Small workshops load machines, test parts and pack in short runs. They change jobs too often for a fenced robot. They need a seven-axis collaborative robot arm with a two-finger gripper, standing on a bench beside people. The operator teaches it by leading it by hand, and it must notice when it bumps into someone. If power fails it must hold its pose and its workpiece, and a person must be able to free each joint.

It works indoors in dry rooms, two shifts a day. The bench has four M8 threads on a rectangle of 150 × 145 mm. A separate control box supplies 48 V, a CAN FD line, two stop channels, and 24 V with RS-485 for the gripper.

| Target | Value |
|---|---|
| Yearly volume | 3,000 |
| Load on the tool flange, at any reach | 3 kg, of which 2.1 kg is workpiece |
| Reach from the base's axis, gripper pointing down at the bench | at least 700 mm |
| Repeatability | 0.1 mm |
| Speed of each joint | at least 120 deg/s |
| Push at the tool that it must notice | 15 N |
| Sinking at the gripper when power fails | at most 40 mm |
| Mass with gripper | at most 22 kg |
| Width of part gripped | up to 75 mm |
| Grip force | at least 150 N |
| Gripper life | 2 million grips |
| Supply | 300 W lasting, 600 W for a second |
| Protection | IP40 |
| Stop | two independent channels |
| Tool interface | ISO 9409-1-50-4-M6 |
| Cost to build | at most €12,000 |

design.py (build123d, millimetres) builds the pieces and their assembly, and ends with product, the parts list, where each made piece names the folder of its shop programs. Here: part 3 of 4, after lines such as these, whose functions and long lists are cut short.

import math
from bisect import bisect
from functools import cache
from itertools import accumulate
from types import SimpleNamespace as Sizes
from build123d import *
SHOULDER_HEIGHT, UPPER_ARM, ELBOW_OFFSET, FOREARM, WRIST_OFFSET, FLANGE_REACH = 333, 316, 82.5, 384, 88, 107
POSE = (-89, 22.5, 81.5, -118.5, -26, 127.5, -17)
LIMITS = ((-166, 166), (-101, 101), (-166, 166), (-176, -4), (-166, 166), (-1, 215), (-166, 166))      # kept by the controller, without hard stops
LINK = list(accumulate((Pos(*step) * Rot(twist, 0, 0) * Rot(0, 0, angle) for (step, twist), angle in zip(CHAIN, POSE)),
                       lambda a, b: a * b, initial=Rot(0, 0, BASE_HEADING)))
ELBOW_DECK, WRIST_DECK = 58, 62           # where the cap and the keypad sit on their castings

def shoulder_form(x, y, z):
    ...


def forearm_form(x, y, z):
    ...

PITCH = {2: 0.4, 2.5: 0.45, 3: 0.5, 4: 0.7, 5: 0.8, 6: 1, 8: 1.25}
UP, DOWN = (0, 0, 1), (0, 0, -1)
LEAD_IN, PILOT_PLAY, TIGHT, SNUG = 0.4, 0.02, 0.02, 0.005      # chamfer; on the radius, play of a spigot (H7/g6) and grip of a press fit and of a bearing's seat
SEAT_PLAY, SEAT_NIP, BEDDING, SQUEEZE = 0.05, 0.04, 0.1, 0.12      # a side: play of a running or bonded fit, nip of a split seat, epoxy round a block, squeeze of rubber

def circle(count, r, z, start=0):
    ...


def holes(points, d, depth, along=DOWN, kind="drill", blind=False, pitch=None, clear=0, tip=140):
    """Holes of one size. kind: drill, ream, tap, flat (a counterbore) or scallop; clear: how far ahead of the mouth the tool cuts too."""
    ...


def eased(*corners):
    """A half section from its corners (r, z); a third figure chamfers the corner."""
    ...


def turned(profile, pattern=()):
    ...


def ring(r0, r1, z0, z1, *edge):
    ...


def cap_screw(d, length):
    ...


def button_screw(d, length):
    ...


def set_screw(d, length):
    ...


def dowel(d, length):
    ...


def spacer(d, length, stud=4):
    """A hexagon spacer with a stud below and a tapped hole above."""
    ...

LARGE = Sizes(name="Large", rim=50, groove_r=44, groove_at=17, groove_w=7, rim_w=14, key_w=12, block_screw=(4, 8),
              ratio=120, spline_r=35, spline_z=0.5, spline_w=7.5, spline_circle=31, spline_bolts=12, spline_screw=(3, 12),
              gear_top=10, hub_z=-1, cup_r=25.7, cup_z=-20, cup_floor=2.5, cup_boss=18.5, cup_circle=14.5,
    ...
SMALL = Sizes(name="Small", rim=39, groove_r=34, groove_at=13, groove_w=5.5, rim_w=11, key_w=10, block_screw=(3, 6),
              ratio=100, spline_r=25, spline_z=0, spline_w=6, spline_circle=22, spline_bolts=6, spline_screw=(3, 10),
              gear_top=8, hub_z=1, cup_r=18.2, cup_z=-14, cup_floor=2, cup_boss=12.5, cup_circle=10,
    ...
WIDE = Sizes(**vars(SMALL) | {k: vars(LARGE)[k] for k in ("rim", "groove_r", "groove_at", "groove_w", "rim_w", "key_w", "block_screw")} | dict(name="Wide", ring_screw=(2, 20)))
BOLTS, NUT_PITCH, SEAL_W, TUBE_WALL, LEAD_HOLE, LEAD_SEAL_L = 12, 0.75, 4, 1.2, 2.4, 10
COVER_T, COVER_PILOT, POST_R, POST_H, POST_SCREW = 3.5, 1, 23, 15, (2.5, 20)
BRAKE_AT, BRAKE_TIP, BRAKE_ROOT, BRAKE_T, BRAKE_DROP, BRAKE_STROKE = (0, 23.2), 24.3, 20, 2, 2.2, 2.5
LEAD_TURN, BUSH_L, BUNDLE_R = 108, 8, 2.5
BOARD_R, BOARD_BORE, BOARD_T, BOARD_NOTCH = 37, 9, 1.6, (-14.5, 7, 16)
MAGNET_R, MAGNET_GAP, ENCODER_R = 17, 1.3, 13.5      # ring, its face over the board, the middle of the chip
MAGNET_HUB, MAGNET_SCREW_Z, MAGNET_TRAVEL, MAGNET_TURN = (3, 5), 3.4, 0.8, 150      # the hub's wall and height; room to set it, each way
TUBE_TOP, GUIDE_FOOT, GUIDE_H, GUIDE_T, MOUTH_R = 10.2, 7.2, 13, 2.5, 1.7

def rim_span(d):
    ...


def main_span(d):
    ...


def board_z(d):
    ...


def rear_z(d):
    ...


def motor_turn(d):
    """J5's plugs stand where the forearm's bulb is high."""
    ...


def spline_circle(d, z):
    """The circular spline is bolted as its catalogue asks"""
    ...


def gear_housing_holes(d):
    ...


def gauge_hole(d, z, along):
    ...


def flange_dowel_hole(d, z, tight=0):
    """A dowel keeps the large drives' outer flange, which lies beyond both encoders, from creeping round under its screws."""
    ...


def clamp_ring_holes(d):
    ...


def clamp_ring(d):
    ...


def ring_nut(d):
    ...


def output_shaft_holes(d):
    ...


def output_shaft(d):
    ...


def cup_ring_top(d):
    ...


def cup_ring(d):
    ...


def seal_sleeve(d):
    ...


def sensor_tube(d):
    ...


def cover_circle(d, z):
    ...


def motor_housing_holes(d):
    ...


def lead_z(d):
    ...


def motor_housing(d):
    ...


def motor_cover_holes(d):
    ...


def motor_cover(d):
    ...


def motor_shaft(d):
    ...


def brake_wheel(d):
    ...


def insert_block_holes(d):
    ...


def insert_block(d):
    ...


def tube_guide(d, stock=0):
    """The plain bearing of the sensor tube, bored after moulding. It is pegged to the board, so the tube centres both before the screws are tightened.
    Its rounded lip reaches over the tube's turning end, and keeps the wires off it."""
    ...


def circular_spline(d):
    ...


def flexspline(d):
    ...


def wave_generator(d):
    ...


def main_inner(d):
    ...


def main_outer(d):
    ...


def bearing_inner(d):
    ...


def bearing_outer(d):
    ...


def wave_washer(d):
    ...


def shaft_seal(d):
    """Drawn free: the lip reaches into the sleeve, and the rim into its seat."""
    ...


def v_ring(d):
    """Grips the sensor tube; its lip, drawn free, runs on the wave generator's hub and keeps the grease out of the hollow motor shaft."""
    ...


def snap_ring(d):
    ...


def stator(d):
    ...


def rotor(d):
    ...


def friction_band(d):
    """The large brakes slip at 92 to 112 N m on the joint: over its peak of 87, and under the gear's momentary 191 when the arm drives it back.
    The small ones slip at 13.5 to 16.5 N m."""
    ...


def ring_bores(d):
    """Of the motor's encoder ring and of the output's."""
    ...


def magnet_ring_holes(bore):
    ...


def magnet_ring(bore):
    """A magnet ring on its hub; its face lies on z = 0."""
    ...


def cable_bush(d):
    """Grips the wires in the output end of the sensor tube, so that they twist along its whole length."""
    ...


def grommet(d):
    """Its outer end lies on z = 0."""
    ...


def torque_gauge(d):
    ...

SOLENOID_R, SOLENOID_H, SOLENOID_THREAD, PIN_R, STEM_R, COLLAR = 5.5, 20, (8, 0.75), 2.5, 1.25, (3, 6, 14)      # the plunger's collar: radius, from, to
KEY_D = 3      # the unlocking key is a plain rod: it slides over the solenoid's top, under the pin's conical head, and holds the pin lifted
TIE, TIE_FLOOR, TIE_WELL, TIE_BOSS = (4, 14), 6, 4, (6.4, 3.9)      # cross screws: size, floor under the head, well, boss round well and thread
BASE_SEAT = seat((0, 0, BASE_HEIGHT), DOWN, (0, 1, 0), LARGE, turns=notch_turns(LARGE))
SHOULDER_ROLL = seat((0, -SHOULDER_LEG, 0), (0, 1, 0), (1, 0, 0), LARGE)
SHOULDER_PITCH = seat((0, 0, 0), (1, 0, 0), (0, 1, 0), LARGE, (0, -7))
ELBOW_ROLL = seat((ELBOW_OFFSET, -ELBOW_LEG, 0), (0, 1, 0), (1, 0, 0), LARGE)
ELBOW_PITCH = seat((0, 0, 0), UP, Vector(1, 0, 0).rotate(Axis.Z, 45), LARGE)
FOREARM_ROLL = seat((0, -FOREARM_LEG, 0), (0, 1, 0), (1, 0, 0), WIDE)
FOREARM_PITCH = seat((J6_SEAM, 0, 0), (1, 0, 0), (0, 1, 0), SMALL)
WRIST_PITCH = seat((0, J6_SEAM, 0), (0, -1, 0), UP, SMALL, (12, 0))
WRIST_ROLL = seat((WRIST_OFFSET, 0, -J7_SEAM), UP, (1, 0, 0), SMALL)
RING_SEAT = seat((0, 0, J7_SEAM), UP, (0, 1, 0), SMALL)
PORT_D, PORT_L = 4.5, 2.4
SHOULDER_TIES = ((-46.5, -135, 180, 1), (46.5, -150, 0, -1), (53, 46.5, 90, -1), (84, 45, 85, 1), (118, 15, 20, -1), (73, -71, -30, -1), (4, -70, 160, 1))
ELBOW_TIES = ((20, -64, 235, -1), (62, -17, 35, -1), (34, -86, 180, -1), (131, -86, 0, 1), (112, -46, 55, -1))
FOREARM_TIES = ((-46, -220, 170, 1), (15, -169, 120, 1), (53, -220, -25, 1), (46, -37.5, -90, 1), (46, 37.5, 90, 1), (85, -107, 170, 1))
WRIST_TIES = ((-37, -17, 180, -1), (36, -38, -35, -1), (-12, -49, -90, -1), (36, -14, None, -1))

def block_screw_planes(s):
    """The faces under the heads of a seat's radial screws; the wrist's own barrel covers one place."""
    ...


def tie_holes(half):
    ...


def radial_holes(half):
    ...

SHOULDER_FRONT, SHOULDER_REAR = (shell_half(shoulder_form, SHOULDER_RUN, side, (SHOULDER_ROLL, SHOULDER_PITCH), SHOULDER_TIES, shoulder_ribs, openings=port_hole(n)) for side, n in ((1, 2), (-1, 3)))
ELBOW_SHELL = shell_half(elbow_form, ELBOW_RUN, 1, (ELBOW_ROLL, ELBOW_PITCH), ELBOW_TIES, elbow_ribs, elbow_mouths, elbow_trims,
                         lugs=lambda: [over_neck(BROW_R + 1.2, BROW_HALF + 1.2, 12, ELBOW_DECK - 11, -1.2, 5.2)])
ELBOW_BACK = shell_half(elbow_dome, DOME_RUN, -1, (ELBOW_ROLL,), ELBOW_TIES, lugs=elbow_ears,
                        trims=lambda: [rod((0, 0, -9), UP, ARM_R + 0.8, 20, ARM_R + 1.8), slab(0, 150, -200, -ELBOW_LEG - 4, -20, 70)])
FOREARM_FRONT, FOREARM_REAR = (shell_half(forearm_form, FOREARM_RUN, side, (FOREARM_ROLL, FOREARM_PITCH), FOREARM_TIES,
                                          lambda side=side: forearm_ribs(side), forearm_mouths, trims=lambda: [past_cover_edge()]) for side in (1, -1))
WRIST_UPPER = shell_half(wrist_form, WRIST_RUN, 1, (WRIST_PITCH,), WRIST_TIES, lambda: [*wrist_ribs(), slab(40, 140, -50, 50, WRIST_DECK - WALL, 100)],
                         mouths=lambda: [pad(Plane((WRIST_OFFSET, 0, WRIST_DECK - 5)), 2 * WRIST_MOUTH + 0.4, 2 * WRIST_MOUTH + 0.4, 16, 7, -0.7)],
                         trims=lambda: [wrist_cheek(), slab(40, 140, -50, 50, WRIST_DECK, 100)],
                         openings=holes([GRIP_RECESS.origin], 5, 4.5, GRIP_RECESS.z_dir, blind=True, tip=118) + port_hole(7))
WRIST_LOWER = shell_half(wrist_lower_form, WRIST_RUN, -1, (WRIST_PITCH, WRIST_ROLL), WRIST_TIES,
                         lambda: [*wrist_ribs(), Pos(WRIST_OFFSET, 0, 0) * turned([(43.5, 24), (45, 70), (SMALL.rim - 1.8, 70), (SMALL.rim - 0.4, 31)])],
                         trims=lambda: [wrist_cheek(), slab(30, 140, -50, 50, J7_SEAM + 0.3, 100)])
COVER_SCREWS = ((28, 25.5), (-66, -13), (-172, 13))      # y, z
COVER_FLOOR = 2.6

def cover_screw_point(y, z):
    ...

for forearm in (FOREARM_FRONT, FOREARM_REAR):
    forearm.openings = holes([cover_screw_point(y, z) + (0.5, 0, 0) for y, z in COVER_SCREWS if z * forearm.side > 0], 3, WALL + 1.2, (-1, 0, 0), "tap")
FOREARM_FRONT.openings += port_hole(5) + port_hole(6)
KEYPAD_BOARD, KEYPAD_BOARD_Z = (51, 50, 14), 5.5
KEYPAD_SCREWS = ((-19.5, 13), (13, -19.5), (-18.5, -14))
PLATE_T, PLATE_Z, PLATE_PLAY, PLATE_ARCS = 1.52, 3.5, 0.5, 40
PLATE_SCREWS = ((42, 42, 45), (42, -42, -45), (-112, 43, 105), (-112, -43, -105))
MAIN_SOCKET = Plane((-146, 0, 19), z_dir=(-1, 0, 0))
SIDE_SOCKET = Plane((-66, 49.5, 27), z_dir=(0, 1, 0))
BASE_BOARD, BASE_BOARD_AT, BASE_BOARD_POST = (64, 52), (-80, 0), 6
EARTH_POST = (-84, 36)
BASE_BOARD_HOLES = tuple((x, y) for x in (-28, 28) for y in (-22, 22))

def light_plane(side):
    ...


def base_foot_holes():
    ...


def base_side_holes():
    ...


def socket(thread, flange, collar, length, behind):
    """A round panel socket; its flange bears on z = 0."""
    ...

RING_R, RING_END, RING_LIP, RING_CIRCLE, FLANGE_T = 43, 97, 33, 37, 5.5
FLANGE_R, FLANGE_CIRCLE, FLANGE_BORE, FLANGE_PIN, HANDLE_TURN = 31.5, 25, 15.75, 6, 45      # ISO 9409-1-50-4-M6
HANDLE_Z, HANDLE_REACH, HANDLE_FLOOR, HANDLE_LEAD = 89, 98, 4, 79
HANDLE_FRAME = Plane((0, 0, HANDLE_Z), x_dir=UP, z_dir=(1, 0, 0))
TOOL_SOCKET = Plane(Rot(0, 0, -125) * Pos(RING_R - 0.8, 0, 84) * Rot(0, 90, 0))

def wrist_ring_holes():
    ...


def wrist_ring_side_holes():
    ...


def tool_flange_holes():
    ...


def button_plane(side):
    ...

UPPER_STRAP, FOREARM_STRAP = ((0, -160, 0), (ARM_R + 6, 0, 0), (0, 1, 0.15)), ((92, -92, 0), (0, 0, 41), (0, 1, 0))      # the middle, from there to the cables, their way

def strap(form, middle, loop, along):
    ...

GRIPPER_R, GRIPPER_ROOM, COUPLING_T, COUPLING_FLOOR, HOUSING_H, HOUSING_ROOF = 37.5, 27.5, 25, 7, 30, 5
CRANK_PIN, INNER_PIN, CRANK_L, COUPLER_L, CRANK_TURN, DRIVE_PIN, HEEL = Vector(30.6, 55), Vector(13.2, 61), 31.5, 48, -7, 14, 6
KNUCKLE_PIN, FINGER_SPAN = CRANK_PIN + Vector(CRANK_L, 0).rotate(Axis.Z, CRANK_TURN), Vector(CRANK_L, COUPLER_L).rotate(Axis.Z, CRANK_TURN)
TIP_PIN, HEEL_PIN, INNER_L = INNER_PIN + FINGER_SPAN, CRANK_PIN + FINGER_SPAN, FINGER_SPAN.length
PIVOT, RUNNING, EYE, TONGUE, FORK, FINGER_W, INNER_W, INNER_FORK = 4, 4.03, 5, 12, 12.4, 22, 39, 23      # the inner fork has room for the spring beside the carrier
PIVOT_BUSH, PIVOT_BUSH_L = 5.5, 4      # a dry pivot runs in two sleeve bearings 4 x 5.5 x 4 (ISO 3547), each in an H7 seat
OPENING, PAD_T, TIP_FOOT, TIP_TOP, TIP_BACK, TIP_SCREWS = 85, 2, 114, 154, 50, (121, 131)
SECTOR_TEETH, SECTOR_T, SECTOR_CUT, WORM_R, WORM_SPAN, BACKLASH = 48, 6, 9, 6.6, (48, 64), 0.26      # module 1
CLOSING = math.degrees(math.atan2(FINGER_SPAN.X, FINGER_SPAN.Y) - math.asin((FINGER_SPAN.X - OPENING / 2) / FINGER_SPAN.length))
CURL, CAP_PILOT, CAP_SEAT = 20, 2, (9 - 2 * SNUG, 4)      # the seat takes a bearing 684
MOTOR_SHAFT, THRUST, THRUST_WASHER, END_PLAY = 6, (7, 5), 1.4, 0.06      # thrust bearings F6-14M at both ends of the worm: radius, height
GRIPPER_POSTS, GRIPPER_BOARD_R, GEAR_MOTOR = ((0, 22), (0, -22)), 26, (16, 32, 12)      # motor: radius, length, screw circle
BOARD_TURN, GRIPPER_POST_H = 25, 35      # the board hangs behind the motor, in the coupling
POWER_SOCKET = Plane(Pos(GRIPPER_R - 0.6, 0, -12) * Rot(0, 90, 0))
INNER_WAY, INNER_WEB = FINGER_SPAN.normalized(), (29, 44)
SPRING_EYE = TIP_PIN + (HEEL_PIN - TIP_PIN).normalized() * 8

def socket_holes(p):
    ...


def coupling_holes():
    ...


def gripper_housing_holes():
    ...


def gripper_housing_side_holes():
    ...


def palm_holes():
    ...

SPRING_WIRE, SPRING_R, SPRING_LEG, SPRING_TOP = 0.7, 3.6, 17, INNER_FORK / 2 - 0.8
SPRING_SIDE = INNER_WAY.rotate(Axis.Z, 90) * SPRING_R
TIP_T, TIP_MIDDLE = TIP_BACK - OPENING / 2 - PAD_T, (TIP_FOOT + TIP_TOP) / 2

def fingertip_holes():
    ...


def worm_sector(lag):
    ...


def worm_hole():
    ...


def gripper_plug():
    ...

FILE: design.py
def make_large_snap_ring():
    return snap_ring(LARGE)


def make_large_cable_bush():
    return cable_bush(LARGE)


def make_large_grommet():
    return grommet(LARGE)


def make_large_wave_washer():
    return wave_washer(LARGE)


def make_large_friction_band():
    return friction_band(LARGE)


def make_large_motor_encoder_ring():
    return magnet_ring(ring_bores(LARGE)[0])


def make_large_output_encoder_ring():
    return magnet_ring(ring_bores(LARGE)[1])


def make_large_torque_gauge():
    return torque_gauge(LARGE)


def make_small_clamp_ring():
    return clamp_ring(SMALL)


def make_small_ring_nut():
    return ring_nut(SMALL)


def make_small_output_shaft():
    return output_shaft(SMALL)


def make_small_cup_ring():
    return cup_ring(SMALL)


def make_small_seal_sleeve():
    return seal_sleeve(SMALL)


def make_small_sensor_tube():
    return sensor_tube(SMALL)


def make_small_motor_housing():
    return motor_housing(SMALL)


def make_small_motor_cover():
    return motor_cover(SMALL)


def make_small_motor_shaft():
    return motor_shaft(SMALL)


def make_small_brake_wheel():
    return brake_wheel(SMALL)


def make_small_insert_block():
    return insert_block(SMALL)


def make_small_tube_guide():
    return tube_guide(SMALL)


def make_small_circular_spline():
    return circular_spline(SMALL)


def make_small_flexspline():
    return flexspline(SMALL)


def make_small_wave_generator():
    return wave_generator(SMALL)


def make_small_main_bearing_inner_ring():
    return main_inner(SMALL)


def make_small_motor_bearing_inner_ring():
    return bearing_inner(SMALL)


def make_small_main_bearing_outer_ring():
    return main_outer(SMALL)


def make_small_motor_bearing_outer_ring():
    return bearing_outer(SMALL)


def make_small_stator():
    return stator(SMALL)


def make_small_rotor():
    return rotor(SMALL)


def make_small_shaft_seal():
    return shaft_seal(SMALL)


def make_small_v_ring():
    return v_ring(SMALL)


def make_small_snap_ring():
    return snap_ring(SMALL)


def make_small_cable_bush():
    return cable_bush(SMALL)


def make_small_grommet():
    return grommet(SMALL)


def make_small_wave_washer():
    return wave_washer(SMALL)


def make_small_friction_band():
    return friction_band(SMALL)


def make_small_motor_encoder_ring():
    return magnet_ring(ring_bores(SMALL)[0])


def make_small_output_encoder_ring():
    return magnet_ring(ring_bores(SMALL)[1])


def make_small_torque_gauge():
    return torque_gauge(SMALL)


def make_port_seal():
    """Shuts an unlocking port; the key passes through a slit in its membrane. Its outer end lies on z = 0."""
    r = PORT_D / 2 + SQUEEZE
    return turned(eased((0, 0), (0, -0.4), (KEY_D / 2, -0.4), (KEY_D / 2, -PORT_L), (r, -PORT_L, 0.3), (r, 0)))


def make_board_post():
    return spacer(2.5, POST_H)


def make_gripper_post():
    return spacer(2.5, GRIPPER_POST_H)


def make_main_socket():
    return socket(20, 24.6, 23, 18, 9)


def make_side_socket():
    return socket(12, 15.6, 12, 12, 9)


def make_supply_socket():
    return socket(8, 10.4, 8, 8, 6)


def make_data_socket():
    return socket(8, 10.4, 8, 8, 6)


def make_flange_socket():
    """An outlet: its contacts lie sunk in the insulator."""
    return turned([(0, -6), (4, -6), (4, 0), (5.2, 0), (5.2, 6), (4, 6), (4, 1.5), (2.8, 1.5), (2.8, 6), (0, 6)], holes(circle(5, 1.7, 6), 1, 4))


def make_upper_arm_strap():
    return strap(shoulder_form, *UPPER_STRAP)


def make_forearm_strap():
    return strap(forearm_form, *FOREARM_STRAP)


def make_right_worm_sector():
    return worm_sector(0)


def make_left_worm_sector():
    return worm_sector(0.5)


def make_worm_bearing_inner_ring():
    return ring(2, 2.8, 0, 4)


def make_worm_bearing_outer_ring():
    return ring(2.85, 4.5, 0, 4)


def make_thrust_bearing_housing_washer():
    return ring(MOTOR_SHAFT / 2 + 0.1, THRUST[0], 0, THRUST_WASHER, 0.2)


def make_thrust_bearing_shaft_washer():
    return ring(MOTOR_SHAFT / 2, THRUST[0] - 0.1, THRUST_WASHER, THRUST[1], 0.2)      # with balls and cage


def make_pivot_bush():
    """Its outer end lies on z = 0."""
    bore, outside = RUNNING / 2, PIVOT_BUSH / 2 + TIGHT
    return turned(eased((bore, -PIVOT_BUSH_L), (outside, -PIVOT_BUSH_L, 0.3), (outside, 0), (bore, 0)))


def make_supply_plug():
    return gripper_plug()


def make_data_plug():
    return gripper_plug()


def make_light_pipe():
    return turned(eased((0, -10.5), (1.5, -10.5), (1.5, 0.5, 0.5), (0, 0.5)))


def make_standoff():
    return ring(1.5, 2.1, 0, BASE_BOARD_POST)


def make_keypad_screw():
    return turned(eased((0, -6.5), (0.2, -6.5), (1.1, -4.7), (1.1, 0), (2.1, 0), (2.1, 1.8, 0.7), (0, 1.8)))


def make_set_screw():
    return set_screw(4, 5)


def make_hub_screw():
    return set_screw(2, 3)


def make_pin_4x12():
    return dowel(4, 12)


def make_pin_4x22():
    return dowel(4, 22)


def make_pin_4x28():
    return dowel(4, 28)


def make_pin_4x40():
    return dowel(4, 40)


def make_pin_6x10():
    return dowel(6, 10)


def make_cap_screw_m2x8():
    return cap_screw(2, 8)


def make_cap_screw_m2x16():
    return cap_screw(2, 16)


def make_cap_screw_m2x20():
    return cap_screw(2, 20)


def make_cap_screw_m2_5x8():
    return cap_screw(2.5, 8)


def make_cap_screw_m2_5x20():
    return cap_screw(2.5, 20)


def make_cap_screw_m3x8():
    return cap_screw(3, 8)


def make_cap_screw_m3x10():
    return cap_screw(3, 10)


def make_cap_screw_m3x12():
    return cap_screw(3, 12)


def make_cap_screw_m4x8():
    return cap_screw(4, 8)


def make_cap_screw_m4x10():
    return cap_screw(4, 10)


def make_cap_screw_m4x14():
    return cap_screw(4, 14)


def make_cap_screw_m5x30():
    return cap_screw(5, 30)


def make_cap_screw_m6x16():
    return cap_screw(6, 16)


def make_button_screw_m3x6():
    return button_screw(3, 6)


def make_button_screw_m4x8():
    return button_screw(4, 8)


# ---------------------------------------------------------------- what is made and what is bought
DIE_CAST, ALLOY, BRONZE = "aluminium A380", "aluminium 6061-T6", "phosphor bronze"
BRONZE_BAR = "drawn bar CuSn8 R450"      # the worm sectors' phosphor bronze is wrought (CW453K), never cast


def made(folder, material, finish, threads=None):
    return {"folder": folder, "material": material, "finish": finish} | ({"threads": threads} if threads else {})


def bought(name, finish, material, grams, threads=None):
    return {"bought": name, "finish": finish, "material": material, "grams": grams} | ({"threads": threads} if threads else {})


def thread(male, d, pitch, z0, z1):
    return {"male": male, "d": d, "pitch": pitch, "from": [0, 0, z0], "to": [0, 0, z1]}


def tapped(pattern):
    return [{"male": False, "d": h.d, "pitch": h.pitch, "from": list(h.at), "to": list(h.at + h.along * h.depth)} for h in pattern if h.kind == "tap"]


def shell_threads(half):
    return tapped(tie_holes(half) + radial_holes(half))


def nut_thread(d, male):
    return [thread(male, 2 * d.thread_r, NUT_PITCH, d.nose_z, main_span(d)[0] - 1.3 * male)]

def spacer_threads(length):
    return [thread(True, 2.5, PITCH[2.5], 0, -4), thread(False, 2.5, PITCH[2.5], length, length - 8)]


def encoder_ring(bore, grams):
    name = f"axial nonius encoder ring 34, 32 and 31 pole pairs of 1.5 poles, on a steel hub for two set screws M2, bore {2 * bore:.1f}"
    return bought(name, "dark grey plastic", "steel", grams, tapped(magnet_ring_holes(bore)))


# The gear maker supplies the cups with a wide-bore boss to order, as the sensor tube passes through them.
LARGE_GEAR = "strain wave gear set size 20, 120:1, high-torque cup type (CSG), boss to order: 37 across, bore 20, 12 holes of 4.5 on 29"
SMALL_GEAR = "strain wave gear set size 14, 100:1, cup type, boss to order: 25 across, bore 16, 12 holes of 2.4 on 20"
GRIPPER_MOTOR = "flat brushless gear motor 32x32, 24 V, 18:1, 720 rpm free, 0.42 N m rated, 1 N m peak, with Hall sensors"
SOLENOID = "spring-return tubular solenoid 11x20, 12 V 2 W, with hardened locking pin of 5 and release head"
PIECES = {
    "Base": made("base", DIE_CAST, "#f2f2f4 paint", tapped(base_foot_holes() + base_side_holes())),
    "Shoulder front": made("shoulder_front", DIE_CAST, "#f2f2f4 paint", shell_threads(SHOULDER_FRONT)),
    "Shoulder rear": made("shoulder_rear", DIE_CAST, "#f2f2f4 paint", shell_threads(SHOULDER_REAR)),
    "Elbow shell": made("elbow_shell", DIE_CAST, "#f2f2f4 paint", shell_threads(ELBOW_SHELL)),
    "Elbow back": made("elbow_back", DIE_CAST, "#f2f2f4 paint", shell_threads(ELBOW_BACK)),
    "Forearm front": made("forearm_front", DIE_CAST, "#f2f2f4 paint", shell_threads(FOREARM_FRONT)),
    "Forearm rear": made("forearm_rear", DIE_CAST, "#f2f2f4 paint", shell_threads(FOREARM_REAR)),
    "Wrist upper": made("wrist_upper", DIE_CAST, "#f2f2f4 paint", shell_threads(WRIST_UPPER)),
    "Wrist lower": made("wrist_lower", DIE_CAST, "#f2f2f4 paint", shell_threads(WRIST_LOWER)),
    "Elbow cap": made("elbow_cap", "PC-ABS", "#f2f2f4 plastic"),
    "Forearm cover": made("forearm_cover", "PC-ABS", "#f2f2f4 plastic"),
    "Keypad frame": made("keypad_frame", "PC-ABS", "#f2f2f4 plastic"),
    "Side handle": made("side_handle", "PC-ABS", "#f2f2f4 plastic"),
    "Badge": made("badge", "PC-ABS", "#f2f2f4 plastic"),
    "Base band": made("base_band", "PC-ABS", "#24262e plastic"),
    "Status window": made("status_window", "PC", "#ffffff plastic"),
    "Key mat": made("key_mat", "silicone", "light grey rubber"),
    "Bottom plate": made("bottom_plate", "galvanised steel DX51D", "zinc steel"),
    "Base board": made("base_board", "FR4", "green plastic"),
    "Light board": made("light_board", "FR4", "green plastic"),
    "Joint board": made("joint_board", "FR4", "green plastic"),
    "Keypad board": made("keypad_board", "FR4", "green plastic"),
    "Gripper board": made("gripper_board", "FR4", "green plastic"),
    "Wrist ring": made("wrist_ring", ALLOY, "polished aluminium", tapped(wrist_ring_holes() + wrist_ring_side_holes())),
    "Tool flange": made("tool_flange", ALLOY, "aluminium", tapped(tool_flange_holes())),
    "Large gear housing": made("large_gear_housing", ALLOY, "aluminium", tapped(gear_housing_holes(LARGE)) + nut_thread(LARGE, True)),
    "Large output housing": made("large_output_housing", ALLOY, "aluminium"),
    "Small gear housing": made("small_gear_housing", ALLOY, "aluminium", tapped(gear_housing_holes(SMALL)) + nut_thread(SMALL, True)),
    "Small output housing": made("small_output_housing", ALLOY, "aluminium"),
    "Wide gear housing": made("wide_gear_housing", ALLOY, "aluminium", tapped(gear_housing_holes(WIDE)) + nut_thread(WIDE, True)),
    "Wide output housing": made("wide_output_housing", ALLOY, "aluminium"),
    "Large clamp ring": made("large_clamp_ring", ALLOY, "aluminium", tapped(clamp_ring_holes(LARGE))),
    "Large ring nut": made("large_ring_nut", "steel C45", "blackened steel", nut_thread(LARGE, False)),
    "Large output shaft": made("large_output_shaft", "alloy steel 42CrMo4", "steel", tapped(output_shaft_holes(LARGE))),
    "Large cup ring": made("large_cup_ring", "steel C45", "steel"),
    "Large seal sleeve": made("large_seal_sleeve", "stainless steel 304", "stainless steel"),
    "Large sensor tube": made("large_sensor_tube", ALLOY, "aluminium"),
    "Large motor housing": made("large_motor_housing", ALLOY, "aluminium", tapped(motor_housing_holes(LARGE))),
    "Large motor cover": made("large_motor_cover", ALLOY, "aluminium", tapped(motor_cover_holes(LARGE))),
    "Large motor shaft": made("large_motor_shaft", "steel C45", "steel"),
    "Large brake wheel": made("large_brake_wheel", "sintered steel", "steel"),
    "Large insert block": made("large_insert_block", "sintered steel", "steel", tapped(insert_block_holes(LARGE))),
    "Large tube guide": made("large_tube_guide", "acetal (POM)", "black plastic"),
    "Large circular spline": bought(LARGE_GEAR, "steel", "steel", 95),
    "Large flexspline": bought(LARGE_GEAR, "steel", "steel", 38),
    "Large wave generator": bought(LARGE_GEAR, "steel", "steel", 85),
    "Large main bearing inner ring": bought("crossed roller bearing 60x76x8 (CRBS 608)", "steel", "steel", 42),
    "Large motor bearing inner ring": {"bought": "BEARING 6804 with rubber seals (2RS)"},
    "Large main bearing outer ring": bought("crossed roller bearing 60x76x8 (CRBS 608)", "steel", "steel", 48),
    "Large motor bearing outer ring": {"bought": "BEARING 6804 with rubber seals (2RS)"},
    "Large stator": bought("frameless brushless motor 68x16, 48 V, 0.72 N m rated, 1.3 N m peak", "copper", "steel", 340),
    "Large rotor": bought("frameless brushless motor 68x16, 48 V, 0.72 N m rated, 1.3 N m peak", "blackened steel", "steel", 75),
    "Large shaft seal": bought("lip seal 45x52x4 NBR", "black rubber", "rubber NBR", 4),
    "Large V ring": bought("V-ring seal V-16A NBR", "black rubber", "rubber NBR", 0.7),
    "Large snap ring": bought("snap ring SW 22 for shafts, 1.2 thick", "blackened steel", "spring steel", 1.2) | {"flexible": True},
    "Large cable bush": bought("slit sealing insert of an M20 cable gland, 14.7x8, bore 5", "black rubber", "rubber NBR", 1),
    "Large grommet": bought("rubber grommet sleeve 5 long, for a hole of 6", "black rubber", "rubber NBR", 0.1),
    "Large wave washer": bought("nested wave spring washer 31.4x28.4, 3 turns, free height 3.5, 150 N at 2", "steel", "spring steel", 1.4),
    "Large friction band": bought("tolerance ring 22x23x8.5, brake slip torque 0.85 N m within 10 %", "stainless steel", "stainless spring steel 301", 1),
    "Large motor encoder ring": encoder_ring(ring_bores(LARGE)[0], 11),
    "Large output encoder ring": encoder_ring(ring_bores(LARGE)[1], 11),
    "Large torque gauge": bought("torque sensor: strain gauge bridge with amplifier, 3.3 V, for a shaft of 19", "#c87820 plastic", "FR4", 1),
    "Small clamp ring": made("small_clamp_ring", ALLOY, "aluminium", tapped(clamp_ring_holes(SMALL))),
    "Small ring nut": made("small_ring_nut", "steel C45", "blackened steel", nut_thread(SMALL, False)),
    "Small output shaft": made("small_output_shaft", "alloy steel 42CrMo4", "steel", tapped(output_shaft_holes(SMALL))),
    "Small cup ring": made("small_cup_ring", "steel C45", "steel"),
    "Small seal sleeve": made("small_seal_sleeve", "stainless steel 304", "stainless steel"),
    "Small sensor tube": made("small_sensor_tube", ALLOY, "aluminium"),
    "Small motor housing": made("small_motor_housing", ALLOY, "aluminium", tapped(motor_housing_holes(SMALL))),
    "Small motor cover": made("small_motor_cover", ALLOY, "aluminium", tapped(motor_cover_holes(SMALL))),
    "Small motor shaft": made("small_motor_shaft", "steel C45", "steel"),
    "Small brake wheel": made("small_brake_wheel", "sintered steel", "steel"),
    "Small insert block": made("small_insert_block", "sintered steel", "steel", tapped(insert_block_holes(SMALL))),
    "Small tube guide": made("small_tube_guide", "acetal (POM)", "black plastic"),
    "Small circular spline": bought(SMALL_GEAR, "steel", "steel", 40),
    "Small flexspline": bought(SMALL_GEAR, "steel", "steel", 15),
    "Small wave generator": bought(SMALL_GEAR, "steel", "steel", 30),
    "Small main bearing inner ring": bought("crossed roller bearing 45x56x5 (RAU 4505)", "steel", "steel", 15),
    "Small motor bearing inner ring": {"bought": "BEARING 6803 with rubber seals (2RS)"},
    "Small main bearing outer ring": bought("crossed roller bearing 45x56x5 (RAU 4505)", "steel", "steel", 17),
    "Small motor bearing outer ring": {"bought": "BEARING 6803 with rubber seals (2RS)"},
    "Small stator": bought("frameless brushless motor 50x10, 48 V, 0.17 N m rated, 0.25 N m peak", "copper", "steel", 115),
    "Small rotor": bought("frameless brushless motor 50x10, 48 V, 0.17 N m rated, 0.25 N m peak", "blackened steel", "steel", 22),
    "Small shaft seal": bought("lip seal 30x37x4 NBR", "black rubber", "rubber NBR", 3),
    "Small V ring": bought("V-ring seal V-13A NBR", "black rubber", "rubber NBR", 0.6),
    "Small snap ring": bought("snap ring SW 19 for shafts, 1.2 thick", "blackened steel", "spring steel", 1) | {"flexible": True},
    "Small cable bush": bought("slit sealing insert of an M16 cable gland, 11.5x8, bore 5", "black rubber", "rubber NBR", 1),
    "Small grommet": bought("rubber grommet sleeve 4 long, for a hole of 5", "black rubber", "rubber NBR", 0.1),
    "Small wave washer": bought("nested wave spring washer 25.4x22.4, 2 turns, free height 3, 60 N at 2", "steel", "spring steel", 0.7),
    "Small friction band": bought("tolerance ring 19x20x6.5, brake slip torque 0.15 N m within 10 %", "stainless steel", "stainless spring steel 301", 1),
    "Small motor encoder ring": encoder_ring(ring_bores(SMALL)[0], 10),
    "Small output encoder ring": encoder_ring(ring_bores(SMALL)[1], 10),
    "Small torque gauge": bought("torque sensor: strain gauge bridge with amplifier, 3.3 V, for a shaft of 15", "#c87820 plastic", "FR4", 1),
    "Brake solenoid": bought(SOLENOID, "zinc steel", "steel", 11, [thread(True, *SOLENOID_THREAD, 0, 0.2 - COVER_T)]),
    "Brake pin": bought(SOLENOID, "steel", "steel", 5),
    "Gauge lead seal": bought("silicone grommet sleeve 2.6x10, bore 1.4", "black rubber", "silicone", 0.1),
    "Port seal": bought("silicone grommet with slit membrane, for a hole of 4.5", "#e4e4e8 rubber", "silicone", 0.05),
    "Board post": bought("hexagon spacer M2.5x15, male and female", "brass", "brass C360", 2, spacer_threads(POST_H)),
    "Gripper post": bought("hexagon spacer M2.5x35, male and female", "brass", "brass C360", 4.5, spacer_threads(GRIPPER_POST_H)),
    "Main socket": bought("M23 panel socket, 12 pins, 8 A a pin, M20 thread", "nickel", "brass C360", 45, [thread(True, 20, 1, 0, -9)]),
    "Side socket": bought("M12 panel socket, 4 pins", "nickel", "brass C360", 12, [thread(True, 12, 1, 0, -9), thread(True, 12, 1, 4, 12)]),
    "Side plug": bought("M12 cable plug, 4 pins, moulded", "dark grey plastic", "PVC", 14, [thread(False, 12, 1, 4, 12)]),
    "Supply socket": bought("M8 panel socket, 3 pins", "black plastic", "brass C360", 4, [thread(True, 8, 0.5, 0, -6), thread(True, 8, 1, 3.6, 8)]),
    "Data socket": bought("M8 panel socket, 4 pins", "black plastic", "brass C360", 4, [thread(True, 8, 0.5, 0, -6), thread(True, 8, 1, 3.6, 8)]),
    "Flange socket": bought("M8 panel socket, female, 5 pins, B-coded, 30 V 3 A", "black plastic", "brass C360", 4, [thread(True, 8, 0.5, 0, -6)]),
    "Handle switch": bought("three-position enabling switch 19x28, two contacts, 24 V 0.1 A, solder lugs", "#3a4046 plastic", "PC", 5),
    "Upper arm strap": bought("hook-and-loop cable strap 12x400", "black fabric", "fabric", 4),
    "Forearm strap": bought("hook-and-loop cable strap 12x250", "black fabric", "fabric", 3),
    "Cable clip": bought("self-adhesive cable clip 18x18, for a bundle of 8", "black plastic", "PA6", 1),
    "Coupling": made("coupling", ALLOY, "black anodised", tapped(coupling_holes() + socket_holes(POWER_SOCKET))),
    "Gripper housing": made("gripper_housing", ALLOY, "black anodised", tapped(gripper_housing_holes() + gripper_housing_side_holes())),
    "Palm": made("palm", ALLOY, "black anodised", tapped(palm_holes())),
    "Palm cap": made("palm_cap", ALLOY, "black anodised"),
    "Finger crank": made("finger_crank", ALLOY, "black anodised"),
    "Finger coupler": made("finger_coupler", ALLOY, "black anodised"),
    "Inner link": made("inner_link", ALLOY, "black anodised"),
    "Tip carrier": made("tip_carrier", ALLOY, "black anodised"),
    "Fingertip": made("fingertip", ALLOY, "black anodised", tapped(fingertip_holes())),
    "Finger pad": made("finger_pad", "rubber NBR", "dark grey rubber"),
    "Worm": made("worm", "alloy steel 42CrMo4", "steel", tapped(worm_hole())),
    "Right worm sector": made("right_worm_sector", BRONZE, "bronze"),
    "Left worm sector": made("left_worm_sector", BRONZE, "bronze"),
    "Gripper motor": bought(GRIPPER_MOTOR, "steel", "steel", 130, tapped(holes(circle(4, GEAR_MOTOR[2], 0, 45), 2.5, 7, kind="tap"))),
    "Gripper motor shaft": bought(GRIPPER_MOTOR, "steel", "steel", 4),
    "Worm bearing inner ring": {"bought": "BEARING 684"},
    "Worm bearing outer ring": {"bought": "BEARING 684"},
    "Thrust bearing housing washer": bought("thrust ball bearing 6x14x5 (F6-14M)", "steel", "steel", 1.2),
    "Thrust bearing shaft washer": bought("thrust ball bearing 6x14x5 (F6-14M)", "steel", "steel", 2.3),
    "Pivot bush": bought("dry-running polymer sleeve bearing 4x5.5x4, bore E10 as fitted, 80 MPa (iglidur G)", "dark grey plastic", "PA6-GF30", 0.07),
    "Finger spring": bought("torsion spring, music wire 0.7, 6 coils of 7.2, wound up 110 degrees as fitted", "steel", "spring steel", 0.5) | {"flexible": True},
    "Supply plug": bought("M8 cable plug, 3 pins, moulded", "black plastic", "PVC", 4, [thread(False, 8, 1, 3.6, 8)]),
    "Data plug": bought("M8 cable plug, 4 pins, moulded", "black plastic", "PVC", 4, [thread(False, 8, 1, 3.6, 8)]),
    "Light pipe": bought("light pipe 3x11", "#3c8cff plastic", "PC", 0.1),
    "Standoff": {"bought": "STANDOFF M3x6"},
    "Keypad screw": {"bought": "TAPPING 2.2x6.5"},
    "Set screw": {"bought": "ISO4026 M4x5 with thread lock"},
    "Hub screw": {"bought": "ISO4026 M2x3 with thread lock"},
    "Pin 4x12": bought("hardened and ground dowel pin ISO 8734 4x12 m6", "steel", "bearing steel 100Cr6", 1.2),
    "Pin 4x22": bought("hardened and ground dowel pin ISO 8734 4x22 m6", "steel", "bearing steel 100Cr6", 2.2),
    "Pin 4x28": bought("hardened and ground dowel pin ISO 8734 4x28 m6", "steel", "bearing steel 100Cr6", 2.8),
    "Pin 4x40": bought("hardened and ground dowel pin ISO 8734 4x40 m6", "steel", "bearing steel 100Cr6", 3.9),
    "Pin 6x10": {"bought": "ISO2338 6x10"},
    "Cap screw M2x8": {"bought": "ISO4762 M2x8 with thread lock"},
    "Cap screw M2x16": {"bought": "ISO4762 M2x16 with thread lock"},
    "Cap screw M2x20": {"bought": "ISO4762 M2x20 with thread lock"},
    "Cap screw M2.5x8": {"bought": "ISO4762 M2.5x8 with thread lock"},
    "Cap screw M2.5x20": {"bought": "ISO4762 M2.5x20 with thread lock"},
    "Cap screw M3x8": {"bought": "ISO4762 M3x8 with thread lock"},
    "Cap screw M3x10": {"bought": "ISO4762 M3x10 with thread lock"},
    "Cap screw M3x12": {"bought": "ISO4762 M3x12 with thread lock"},
    "Cap screw M4x8": {"bought": "ISO4762 M4x8 with nylon patch"},
    "Cap screw M4x10": {"bought": "ISO4762 M4x10 with thread lock"},
    "Cap screw M4x14": {"bought": "ISO4762 M4x14 with thread lock"},
    "Cap screw M5x30": {"bought": "ISO4762 M5x30 with thread lock"},
    "Cap screw M6x16": {"bought": "ISO4762 M6x16 with thread lock"},
    "Button screw M3x6": {"bought": "ISO7380 M3x6 with nylon patch"},
    "Button screw M4x8": {"bought": "ISO7380 M4x8 with nylon patch"},
}


# ---------------------------------------------------------------- where everything goes
def frame(origin, x, z):
    return Plane(origin, x_dir=x, z_dir=z).location


SHELL = [LINK[0], LINK[1] * frame((0, 0, 0), (0, -1, 0), (-1, 0, 0)), LINK[2] * frame((0, 0, 0), UP, (-1, 0, 0)),
         LINK[3] * frame((ELBOW_OFFSET, 0, 0), (-1, 0, 0), (0, 1, 0)), LINK[4] * Rot(0, 0, 180), LINK[5] * frame((0, 0, 0), (0, 1, 0), (1, 0, 0)),
         LINK[6] * frame((0, 0, 0), (1, 0, 0), (0, 1, 0)), LINK[7] * Rot(0, 0, HANDLE_TURN)]
BODY = ["base", "shoulder", "upper arm", "elbow", "lower elbow", "forearm", "wrist", "flange"]
OVER = Rot(180, 0, 0)
# Each drive: its sizes, the link and seat of its motor side, the link and seat of its output.
DRIVES = {n: Sizes(n=n, rims=rims, d=LARGE if rims is LARGE else SMALL, on=BODY[a], moves=BODY[b], way=1 if b > a else -1, seats=(case, output),
                   case=SHELL[a] * case.plane.location, output=SHELL[b] * output.plane.location * OVER)
          for n, (rims, a, case, b, output) in enumerate(((LARGE, 0, BASE_SEAT, 1, SHOULDER_ROLL), (LARGE, 1, SHOULDER_PITCH, 2, SHOULDER_PITCH),
                                                          (LARGE, 2, SHOULDER_ROLL, 3, ELBOW_ROLL), (LARGE, 3, ELBOW_PITCH, 4, ELBOW_PITCH),
                                                          (WIDE, 5, FOREARM_ROLL, 4, ELBOW_ROLL), (SMALL, 5, FOREARM_PITCH, 6, WRIST_PITCH),
                                                          (SMALL, 6, WRIST_ROLL, 7, RING_SEAT)), 1)}
KEYPAD = SHELL[6] * Pos(WRIST_OFFSET, 0, WRIST_DECK)
HANDLE = SHELL[7] * HANDLE_FRAME.location
GRIPPER = LINK[7] * Pos(0, 0, FLANGE_REACH + COUPLING_T) * Rot(0, 0, -90)
GRIPPER_DECK = GRIPPER * Pos(0, 0, HOUSING_H - HOUSING_ROOF - GRIPPER_POST_H) * Rot(0, 0, BOARD_TURN)
FINGERS = {side: GRIPPER * Rot(0, 0, turn) * Rot(90, 0, 0) for side, turn in (("right", 0), ("left", 180))}
PLACES, BODIES, JOINS, JOINTS, COUPLES, STOPS, LOOPS, SPRINGS, FOLLOWERS, MOTORS = {}, {name: [] for name in BODY}, [], [], [], [], [], [], [], []


def point(place, *p):
    return [round(v, 3) for v in (place * Pos(*p)).position]


def way(place, *v):
    return [round(c, 6) for c in (place * Pos(*v)).position - place.position]


def put(piece, place, body, *joins):
    """Places one more copy of a piece, and gives its name."""
    PLACES.setdefault(piece, []).append(place)
    name = f"{piece}-{len(PLACES[piece])}"
    BODIES.setdefault(body, []).append(name)
    JOINS.extend([name, other, how] for other, how in joins)
    return name


def screws(size, place, points, body, turn=Rot(0, 0, 0), kind="Cap screw"):
    return [put(f"{kind} M{size[0]}x{size[1]}", place * Pos(p) * turn, body) for p in points]


def step(copies, place=None, *source, travel=60):
    return {"put": [copies] if isinstance(copies, str) else copies} | ({"from": way(place, *source), "travel": travel} if place else {})


def group(name, *steps):
    return {"group": name, "steps": list(steps)}


def hinge(name, on, moves, place, **more):
    JOINTS.append({"name": name, "type": "hinge", "on": on, "moves": moves, "at": point(place, 0, 0, 0), "axis": way(place, *UP), **more})


def cartridge(j):
    """Places one drive, and gives the steps that build it aside."""
    j.motor = j.case * Rot(0, 0, motor_turn(j.rims))
    d, size, case, out, spin, axis = j.d, j.d.name, j.motor, j.output, f"J{j.n} rotor", f"J{j.n}"
    top, board = d.case_top + COVER_T, board_z(d)
    above, below = (lambda copies, travel=170, v=v: step(copies, case, *v, travel=travel) for v in (UP, DOWN))

    def encoder(piece, place, body, bore):
        mouths = [place * Plane(h.at, z_dir=-h.along).location for h in magnet_ring_holes(bore)]
        return [above(put(piece, place, body)), *(step(put("Hub screw", mouth, body), mouth, *UP, travel=6) for mouth in mouths)]

    j.housing = housing = put(f"{j.rims.name} gear housing", j.case, j.on)
    seal = put(f"{size} shaft seal", case, j.on, (housing, "press"))
    spline = put(f"{size} circular spline", j.case, j.on)
    spline_screws = screws(d.spline_screw, j.case, spline_circle(d, d.spline_z + d.spline_w), j.on)
    inner = put(f"{size} main bearing inner ring", case, j.on)
    nut = put(f"{size} ring nut", case, j.on)      # set with thread lock
    j.cone = put(f"{j.rims.name} output housing", out, j.moves)
    outer = put(f"{size} main bearing outer ring", out, j.moves)
    clamp = put(f"{size} clamp ring", out, j.moves)
    clamp_screws = screws(j.rims.ring_screw, out, circle(BOLTS, d.ring_circle, -rim_span(j.rims)[1], 15), j.moves, OVER)
    sleeve = put(f"{size} seal sleeve", out, j.moves, (j.cone, "glue"))
    shaft = put(f"{size} output shaft", out, j.moves)
    j.gauge = put(f"{size} torque gauge", out * Rot(0, 0, -15), j.moves, (shaft, "glue"))
    tube = put(f"{size} sensor tube", out, j.moves, (shaft, "press"))
    dowels = [put("Pin 4x12", out * Pos(h.at), j.moves, (shaft, "press")) for h in flange_dowel_hole(d, d.cone_z)]
    j.bush = put(f"{size} cable bush", out, j.moves, (tube, "press"))
    j.lead_seal = put("Gauge lead seal", out * Pos(gauge_hole(d, d.cone_z, UP)[0].at), j.moves, (j.cone, "press"), (shaft, "press"))
    end_screws = screws(d.bolt, out, circle(BOLTS, d.end_circle, d.cone_z), j.moves, OVER)
    cup = put(f"{size} flexspline", out, j.moves)
    washer = put(f"{size} cup ring", out, j.moves)
    cup_screws = screws(d.bolt, out, circle(BOLTS, d.cup_circle, cup_ring_top(d)), j.moves)
    input_seal = put(f"{size} V ring", out, j.moves, (tube, "press"))

    can = put(f"{size} motor housing", case, j.on)
    j.stator = put(f"{size} stator", case, j.on, (can, "glue"))
    outlet = case * Rot(0, 0, LEAD_TURN) * Pos(d.flare_r, 0, lead_z(d)) * Rot(0, 90, 0)
    liner = put(f"{size} grommet", outlet, j.on, (can, "press"))
    spindle = put(f"{size} motor shaft", case, spin)
    magnets = put(f"{size} rotor", case, spin, (spindle, "glue"))
    band = put(f"{size} friction band", case * Pos(0, 0, d.case_top - BRAKE_DROP), spin, (spindle, "press"))
    wheel = put(f"{size} brake wheel", case * Pos(0, 0, d.case_top - BRAKE_DROP), spin, (band, "press"))      # it slips on the band when the pin stops a running motor
    snap = put(f"{size} snap ring", case * Pos(0, 0, d.case_top - BRAKE_DROP), spin, (spindle, "snap"))
    cover = put(f"{size} motor cover", case, j.on)
    front, rear = ([put(f"{size} motor bearing inner ring", case * Pos(0, 0, z), spin, (spindle, "press")),
                    put(f"{size} motor bearing outer ring", case * Pos(0, 0, z), j.on, *fit)] for z, fit in ((d.front_z, [(can, "press")]), (rear_z(d), [])))
    preload = put(f"{size} wave washer", case * Pos(0, 0, rear_z(d) + d.bearing_w), j.on)
    cover_screws = screws(d.cover_screw, case, cover_circle(d, top), j.on)
    generator = put(f"{size} wave generator", case, spin, (spindle, "press"))
    foot_screws = screws(d.foot_screw, case, circle(4, d.foot_circle, d.face_z + d.foot_t, 45), j.on)

    brake = case * Pos(*BRAKE_AT, top)
    j.solenoid, pin = put("Brake solenoid", brake, j.on), put("Brake pin", brake, f"{axis} brake pin")
    motor_ring = encoder(f"{size} motor encoder ring", case * Pos(0, 0, board - MAGNET_GAP) * OVER, spin, ring_bores(d)[0])
    posts = [put("Board post", case * Pos(p), j.on) for p in circle(3, POST_R, top, 30)]
    j.board = put("Joint board", case * Pos(0, 0, board), j.on)
    output_ring = encoder(f"{size} output encoder ring", case * Pos(0, 0, board + BOARD_T + MAGNET_GAP) * Rot(0, 0, MAGNET_TURN), j.moves, ring_bores(d)[1])
    j.guide = put(f"{size} tube guide", case * Pos(0, 0, board + BOARD_T), j.on)
    guide_screws = screws(POST_SCREW, case, circle(3, POST_R, board + BOARD_T + GUIDE_H, 30), j.on)
    # The blocks' epoxy cures inside a setting ring, which leaves them flush with the rims.
    blocks = [step(put(f"{'Small' if j.rims is SMALL else 'Large'} insert block", place, body, (groove, "glue")), place, 1, 0, 0, travel=30)
              for s, (side, z, body, groove) in zip(j.seats, ((j.case, 1, j.on, housing), (out, -1, j.moves, j.cone)))
              for place in (side * Rot(0, 0, turn) * Pos(min(s.bore - j.rims.rim, 0), 0, z * j.rims.groove_at) for turn in s.turns)]

    low, high = LIMITS[j.n - 1]
    hinge(axis, BODY[j.n - 1], BODY[j.n], LINK[j.n], range=[low - POSE[j.n - 1], high - POSE[j.n - 1]])
    JOINTS[-1]["at"] = point(case, 0, 0, -d.main_at)
    hinge(spin, j.on, spin, case)
    JOINTS.append({"name": f"{axis} brake", "type": "slide", "on": j.on, "moves": f"{axis} brake pin", "at": point(brake, 0, 0, 0), "axis": way(case, *DOWN),
                   "range": [0, BRAKE_STROKE], "holds_by": [j.solenoid, pin]})
    STOPS.extend({"joint": f"{axis} brake", "at": at, "between": [pin, j.solenoid]} for at in (0, BRAKE_STROKE))
    sense = round(Vector(way(case, *UP)).dot(Vector(way(LINK[j.n], *UP))))
    COUPLES.append({"follows": spin, "drive": axis, "ratio": -d.ratio * j.way * sense, "between": [generator, cup], "unit": True})
    # Rated: the motor's rated torque through the gear; peak: the controller's limit, under what the motor gives.
    MOTORS.append({"joint": axis, "by": [j.stator, magnets], "rated": d.rated, "peak": d.peak, "speed": d.speed, "brake": True})
    return group(f"{axis} drive", step(housing), below(seal), above(spline), above(spline_screws), below(clamp), below([inner, outer]), below(nut),
                 group(f"{axis} output", step(j.cone),
                       group(f"{axis} torque sensor", step(shaft), *(below(key, 20) for key in dowels), step(j.gauge, out * Rot(0, 0, 15), 1, 0, 0), above(tube)),
                       above(f"@{axis} torque sensor"), below(end_screws, 20), below(j.lead_seal, 20), above(sleeve)),
                 below(f"@{axis} output"), below(clamp_screws), above(cup), above(washer), above(cup_screws), above(input_seal),
                 group(f"{axis} motor", step(can), step(liner, outlet, *UP, travel=15), above(j.stator),
                       group(f"{axis} spindle", step(spindle), below(front), above(magnets), above(band), above(wheel), above(snap), above(rear)),
                       above(f"@{axis} spindle"), above(preload), above(cover), above(cover_screws), below(generator)),
                 above(f"@{axis} motor"), above(foot_screws), above([j.solenoid, pin]), *motor_ring, above(posts), above(j.board),
                 *output_ring, above(j.guide), above(guide_screws), below(j.bush), *blocks)


def block_screws(k, s, side=0):
    places = [SHELL[k] * p.location for p in block_screw_planes(s) if p.origin.Z * side >= 0]
    return [step(screws(s.d.block_screw, place, [(0, 0, 0)], BODY[k], kind="Button screw"), place, *UP, travel=25) for place in places]


def cross_screws(k, ties):
    return [step(screws(TIE, SHELL[k], points, BODY[k], Rot(90 - 90 * side, 0, 0)), SHELL[k], 0, 0, side)
            for side in (1, -1) if (points := [(x, y, side * TIE_FLOOR) for x, y, _, head in ties if head == side])]


def half_shell(piece, k, side, *joins):
    return step(put(piece, SHELL[k], BODY[k], *joins), SHELL[k], 0, 0, side, travel=130)


def base_steps():
    at, body = SHELL[0], BODY[0]
    base = put("Base", at, body)
    steps = [step(base), cartridge(DRIVES[1]), step("@J1 drive", at, *UP, travel=120), *block_screws(0, BASE_SEAT)]
    JOINS.append([DRIVES[1].housing, base, "press"])
    band = put("Base band", at, body, (base, "glue"))      # adhesive tape that peels off
    steps += [step(band, at, *UP, travel=140), step(put("Badge", at, body, (band, "glue")), at, 1, 0, 0)]
    for side in (1, -1):
        light = at * light_plane(side).location
        window = put("Status window", light, body, (base, "glue"))
        steps += [group(window, step(window), step(put("Light board", light * Pos(0, 0, -BOARD_T), body, (window, "glue")), light, *DOWN)), step(f"@{window}", light, *UP)]
    for piece, plane in (("Main socket", MAIN_SOCKET), ("Side socket", SIDE_SOCKET), ("Side plug", SIDE_SOCKET)):
        steps.append(step(put(piece, at * plane.location, body), at * plane.location, *UP))
    plate = put("Bottom plate", at * Pos(0, 0, PLATE_Z - PLATE_T), body)
    middle = at * Pos(*BASE_BOARD_AT, PLATE_Z - PLATE_T)
    earth = at * Pos(*EARTH_POST, PLATE_Z - PLATE_T)
    posts = [put("Standoff", place, body, (plate, "press")) for place in (*(middle * Pos(*p) for p in BASE_BOARD_HOLES), earth)]
    board = put("Base board", middle * Pos(0, 0, BASE_BOARD_POST), body)
    return steps + [group("bottom", step(plate), step(posts, at, *DOWN), step(board, at, *UP),
                          step(screws((3, 6), middle, [(*p, BASE_BOARD_POST + BOARD_T) for p in BASE_BOARD_HOLES], body, kind="Button screw"), at, *UP),
                          step(screws((3, 6), earth, [(0, 0, BASE_BOARD_POST + 0.8)], body, kind="Button screw"), at, *UP)),
                    step("@bottom", at, *DOWN), step(screws((3, 6), at, [(x, y, PLATE_Z - PLATE_T) for x, y, _ in PLATE_SCREWS], body, OVER, "Button screw"), at, *DOWN)]


def arm_steps():
    steps = []
    for k, near, far in ((1, SHOULDER_ROLL, SHOULDER_PITCH), (2, SHOULDER_PITCH, SHOULDER_ROLL)):
        steps += [step(put("Shoulder rear", SHELL[k], BODY[k]), SHELL[k], near.plane.z_dir, travel=100), *block_screws(k, near, -1), cartridge(DRIVES[k + 1]), step(f"@J{k + 1} drive", SHELL[k], *UP, travel=120),
                  *block_screws(k, far, -1), half_shell("Shoulder front", k, 1), *cross_screws(k, SHOULDER_TIES), *block_screws(k, near, 1), *block_screws(k, far, 1)]
    steps += [group("elbow", cartridge(DRIVES[4]), step("@J4 drive"), half_shell("Elbow shell", 3, 1, (DRIVES[4].housing, "press")), *block_screws(3, ELBOW_PITCH),
                    half_shell("Elbow shell", 4, 1, (DRIVES[4].cone, "press")), *block_screws(4, ELBOW_PITCH)),
              step("@elbow", SHELL[3], *UP, travel=170), *block_screws(3, ELBOW_ROLL, 1),
              half_shell("Elbow back", 3, -1), *cross_screws(3, ELBOW_TIES), *block_screws(3, ELBOW_ROLL, -1),
              cartridge(DRIVES[5]), step("@J5 drive", SHELL[4], *DOWN, travel=170), *block_screws(4, ELBOW_ROLL, 1),
              half_shell("Elbow back", 4, -1), *cross_screws(4, ELBOW_TIES), *block_screws(4, ELBOW_ROLL, -1),
              half_shell("Forearm rear", 5, -1), *block_screws(5, FOREARM_ROLL, -1), cartridge(DRIVES[6]), step("@J6 drive", SHELL[5], *UP, travel=120), *block_screws(5, FOREARM_PITCH, -1),
              half_shell("Forearm front", 5, 1), *cross_screws(5, FOREARM_TIES), *block_screws(5, FOREARM_ROLL, 1), *block_screws(5, FOREARM_PITCH, 1),
              group("wrist", cartridge(DRIVES[7]), step("@J7 drive"), half_shell("Wrist lower", 6, 1, (DRIVES[7].housing, "press")), *block_screws(6, WRIST_ROLL)),
              step("@wrist", SHELL[6], *DOWN, travel=130), *block_screws(6, WRIST_PITCH, -1),
              half_shell("Wrist upper", 6, 1), *cross_screws(6, WRIST_TIES), *block_screws(6, WRIST_PITCH, 1)]
    steps += [step(put("Elbow cap", SHELL[k], BODY[k], (f"Elbow shell-{k - 2}", "snap")), SHELL[k], *UP) for k in (3, 4)]
    steps += [step(put("Forearm cover", SHELL[5], BODY[5]), SHELL[5], 1, 0, 0),
              step(screws((3, 6), SHELL[5], [cover_screw_point(*p) + (COVER_FLOOR, 0, 0) for p in COVER_SCREWS], BODY[5], Rot(0, 90, 0), "Button screw"), SHELL[5], 1, 0, 0)]
    under = KEYPAD_BOARD_Z - BOARD_T
    return steps + [group("keypad", step(put("Keypad frame", KEYPAD, BODY[6], ("Wrist upper-1", "snap"))), step(put("Key mat", KEYPAD, BODY[6]), KEYPAD, *DOWN),
                          step(put("Keypad board", KEYPAD * Pos(0, 0, under), BODY[6]), KEYPAD, *DOWN),
                          step([put("Keypad screw", KEYPAD * Pos(*p, under) * OVER, BODY[6]) for p in KEYPAD_SCREWS], KEYPAD, *DOWN)), step("@keypad", KEYPAD, *UP)]

def flange_steps():
    at, body = SHELL[7], BODY[7]
    steps = [step(put("Wrist ring", at, body, (DRIVES[7].cone, "press")), at, *UP), *block_screws(7, RING_SEAT), step(put("Flange socket", at * TOOL_SOCKET.location, body), at * TOOL_SOCKET.location, *UP)]
    outlet = at * Pos(RING_R - 0.1, 0, HANDLE_LEAD) * Rot(0, 90, 0)
    steps.append(step(put("Small grommet", outlet, body, ("Wrist ring-1", "press")), outlet, *UP))
    handle = put("Side handle", HANDLE, body)
    buttons = [HANDLE * button_plane(side).location for side in (1, -1)]
    return steps + [step(handle, HANDLE, *UP), step(screws((4, 8), HANDLE, [(-1, 0, RING_R + HANDLE_FLOOR)], body), HANDLE, *UP, travel=70),
                    *(step(put("Handle switch", place, body, (handle, "glue")), place, *UP) for place in buttons), step(put("Tool flange", at, body), at, *UP),
                    step(screws((3, 8), at, circle(6, RING_CIRCLE - 0.7, RING_END + FLANGE_T - 3.2, 30), body), at, *UP)]


def finger_steps(side, palm, cap, worm):
    """The steps before the palm's cap goes on, and those after it."""
    at, (crank_body, coupler_body, inner_body, tip_body) = FINGERS[side], (f"{side} {name}" for name in ("crank", "coupler", "inner link", "finger"))
    pin = lambda length, p, body, holder, z=None: put(f"Pin 4x{length}", at * Pos(p.X, p.Y, -length / 2 if z is None else z), body, (holder, "press"))
    between = lambda a, b: at * frame(a, b - a, UP)

    def bushes(points, width, body, holder):
        """One from each face of a link, pressed in flush."""
        return [step([put("Pivot bush", at * Pos(p) * turn * Pos(0, 0, width / 2), body, (holder, "press")) for p in points], at * turn, *UP) for turn in (Rot(0, 0, 0), OVER)]

    crank, sector = (put(piece, between(CRANK_PIN, KNUCKLE_PIN), crank_body) for piece in ("Finger crank", f"{side.title()} worm sector"))
    coupler = put("Finger coupler", between(KNUCKLE_PIN, HEEL_PIN), coupler_body)
    inner, carrier = put("Inner link", between(INNER_PIN, TIP_PIN), inner_body), put("Tip carrier", at, tip_body)
    face = at * frame((TIP_BACK - TIP_T, TIP_MIDDLE, 0), (0, 1, 0), (1, 0, 0))
    tip = put("Fingertip", face, tip_body)
    rubber = put("Finger pad", face * Pos(0, 0, -PAD_T), tip_body, (tip, "glue"))
    spring = put("Finger spring", at * Pos(TIP_PIN), inner_body)
    hinge(crank_body, BODY[7], crank_body, at * Pos(CRANK_PIN), **({"range": [0, round(CLOSING, 1)]} if side == "right" else {}))
    hinge(f"{side} curl", crank_body, coupler_body, at * Pos(KNUCKLE_PIN), range=[-CURL, 0])
    hinge(inner_body, BODY[7], inner_body, at * Pos(INNER_PIN))
    hinge(tip_body, inner_body, tip_body, at * Pos(TIP_PIN))
    LOOPS.append({"between": [tip_body, coupler_body], "at": point(at, HEEL_PIN), "axis": way(at, *UP)})
    STOPS.append({"joint": f"{side} curl", "at": 0, "between": [coupler, crank]})
    STOPS.extend([{"joint": crank_body, "at": 0, "between": [sector, cap]}] * (side == "right"))
    FOLLOWERS.append({"joint": f"{side} curl", "between": [coupler, crank], "toward": 1})
    SPRINGS.append({"copy": spring, "from": [inner_body, point(at, TIP_PIN + SPRING_SIDE - INNER_WAY * SPRING_LEG + (0, 0, SPRING_TOP))],
                    "to": [tip_body, point(at, SPRING_EYE + (0, 0, TONGUE / 2 - 2.5))]})
    COUPLES.append({"follows": "worm", "drive": crank_body, "ratio": SECTOR_TEETH, "between": [worm, sector]} if side == "right" else
                   {"follows": crank_body, "drive": "worm", "ratio": 1 / SECTOR_TEETH, "between": [sector, worm]})
    return ([group(crank_body, step(crank), *bushes([KNUCKLE_PIN], TONGUE, crank_body, crank),
                   step(sector, at, -1, 0, 0), step(pin(12, CRANK_PIN + Vector(DRIVE_PIN, 0).rotate(Axis.Z, CRANK_TURN), crank_body, crank), at, *UP)),
             {"put": [f"@{crank_body}"], "path": [way(at, 3, 0, 0), way(at, 0, 40, 0)]}, step(pin(28, CRANK_PIN, BODY[7], palm), at, *UP)],
            [group(tip_body, step(carrier), *bushes([TIP_PIN, HEEL_PIN], TONGUE, tip_body, carrier),
                  step(tip, at, -1, 0, 0), step(screws((3, 10), at, [(TIP_BACK + 5, y, 0) for y in TIP_SCREWS], tip_body, Rot(0, 90, 0)), at, 1, 0, 0),
                  step(rubber, at, -1, 0, 0), step(spring, at, *UP), step(inner, at, -INNER_WAY), step(pin(40, TIP_PIN, inner_body, inner), at, *UP),
                  *bushes([INNER_PIN], INNER_W, inner_body, inner)),
            step(f"@{tip_body}", at, INNER_WAY), step(pin(12, INNER_PIN, BODY[7], palm, INNER_W / 2 - 11.6), at, *UP), step(pin(12, INNER_PIN, BODY[7], palm, -INNER_W / 2 - 0.4), at, *DOWN),
            step(coupler, at, (HEEL_PIN - KNUCKLE_PIN).normalized().rotate(Axis.Z, -90)), step([pin(22, p, coupler_body, coupler) for p in (KNUCKLE_PIN, HEEL_PIN)], at, *UP)])
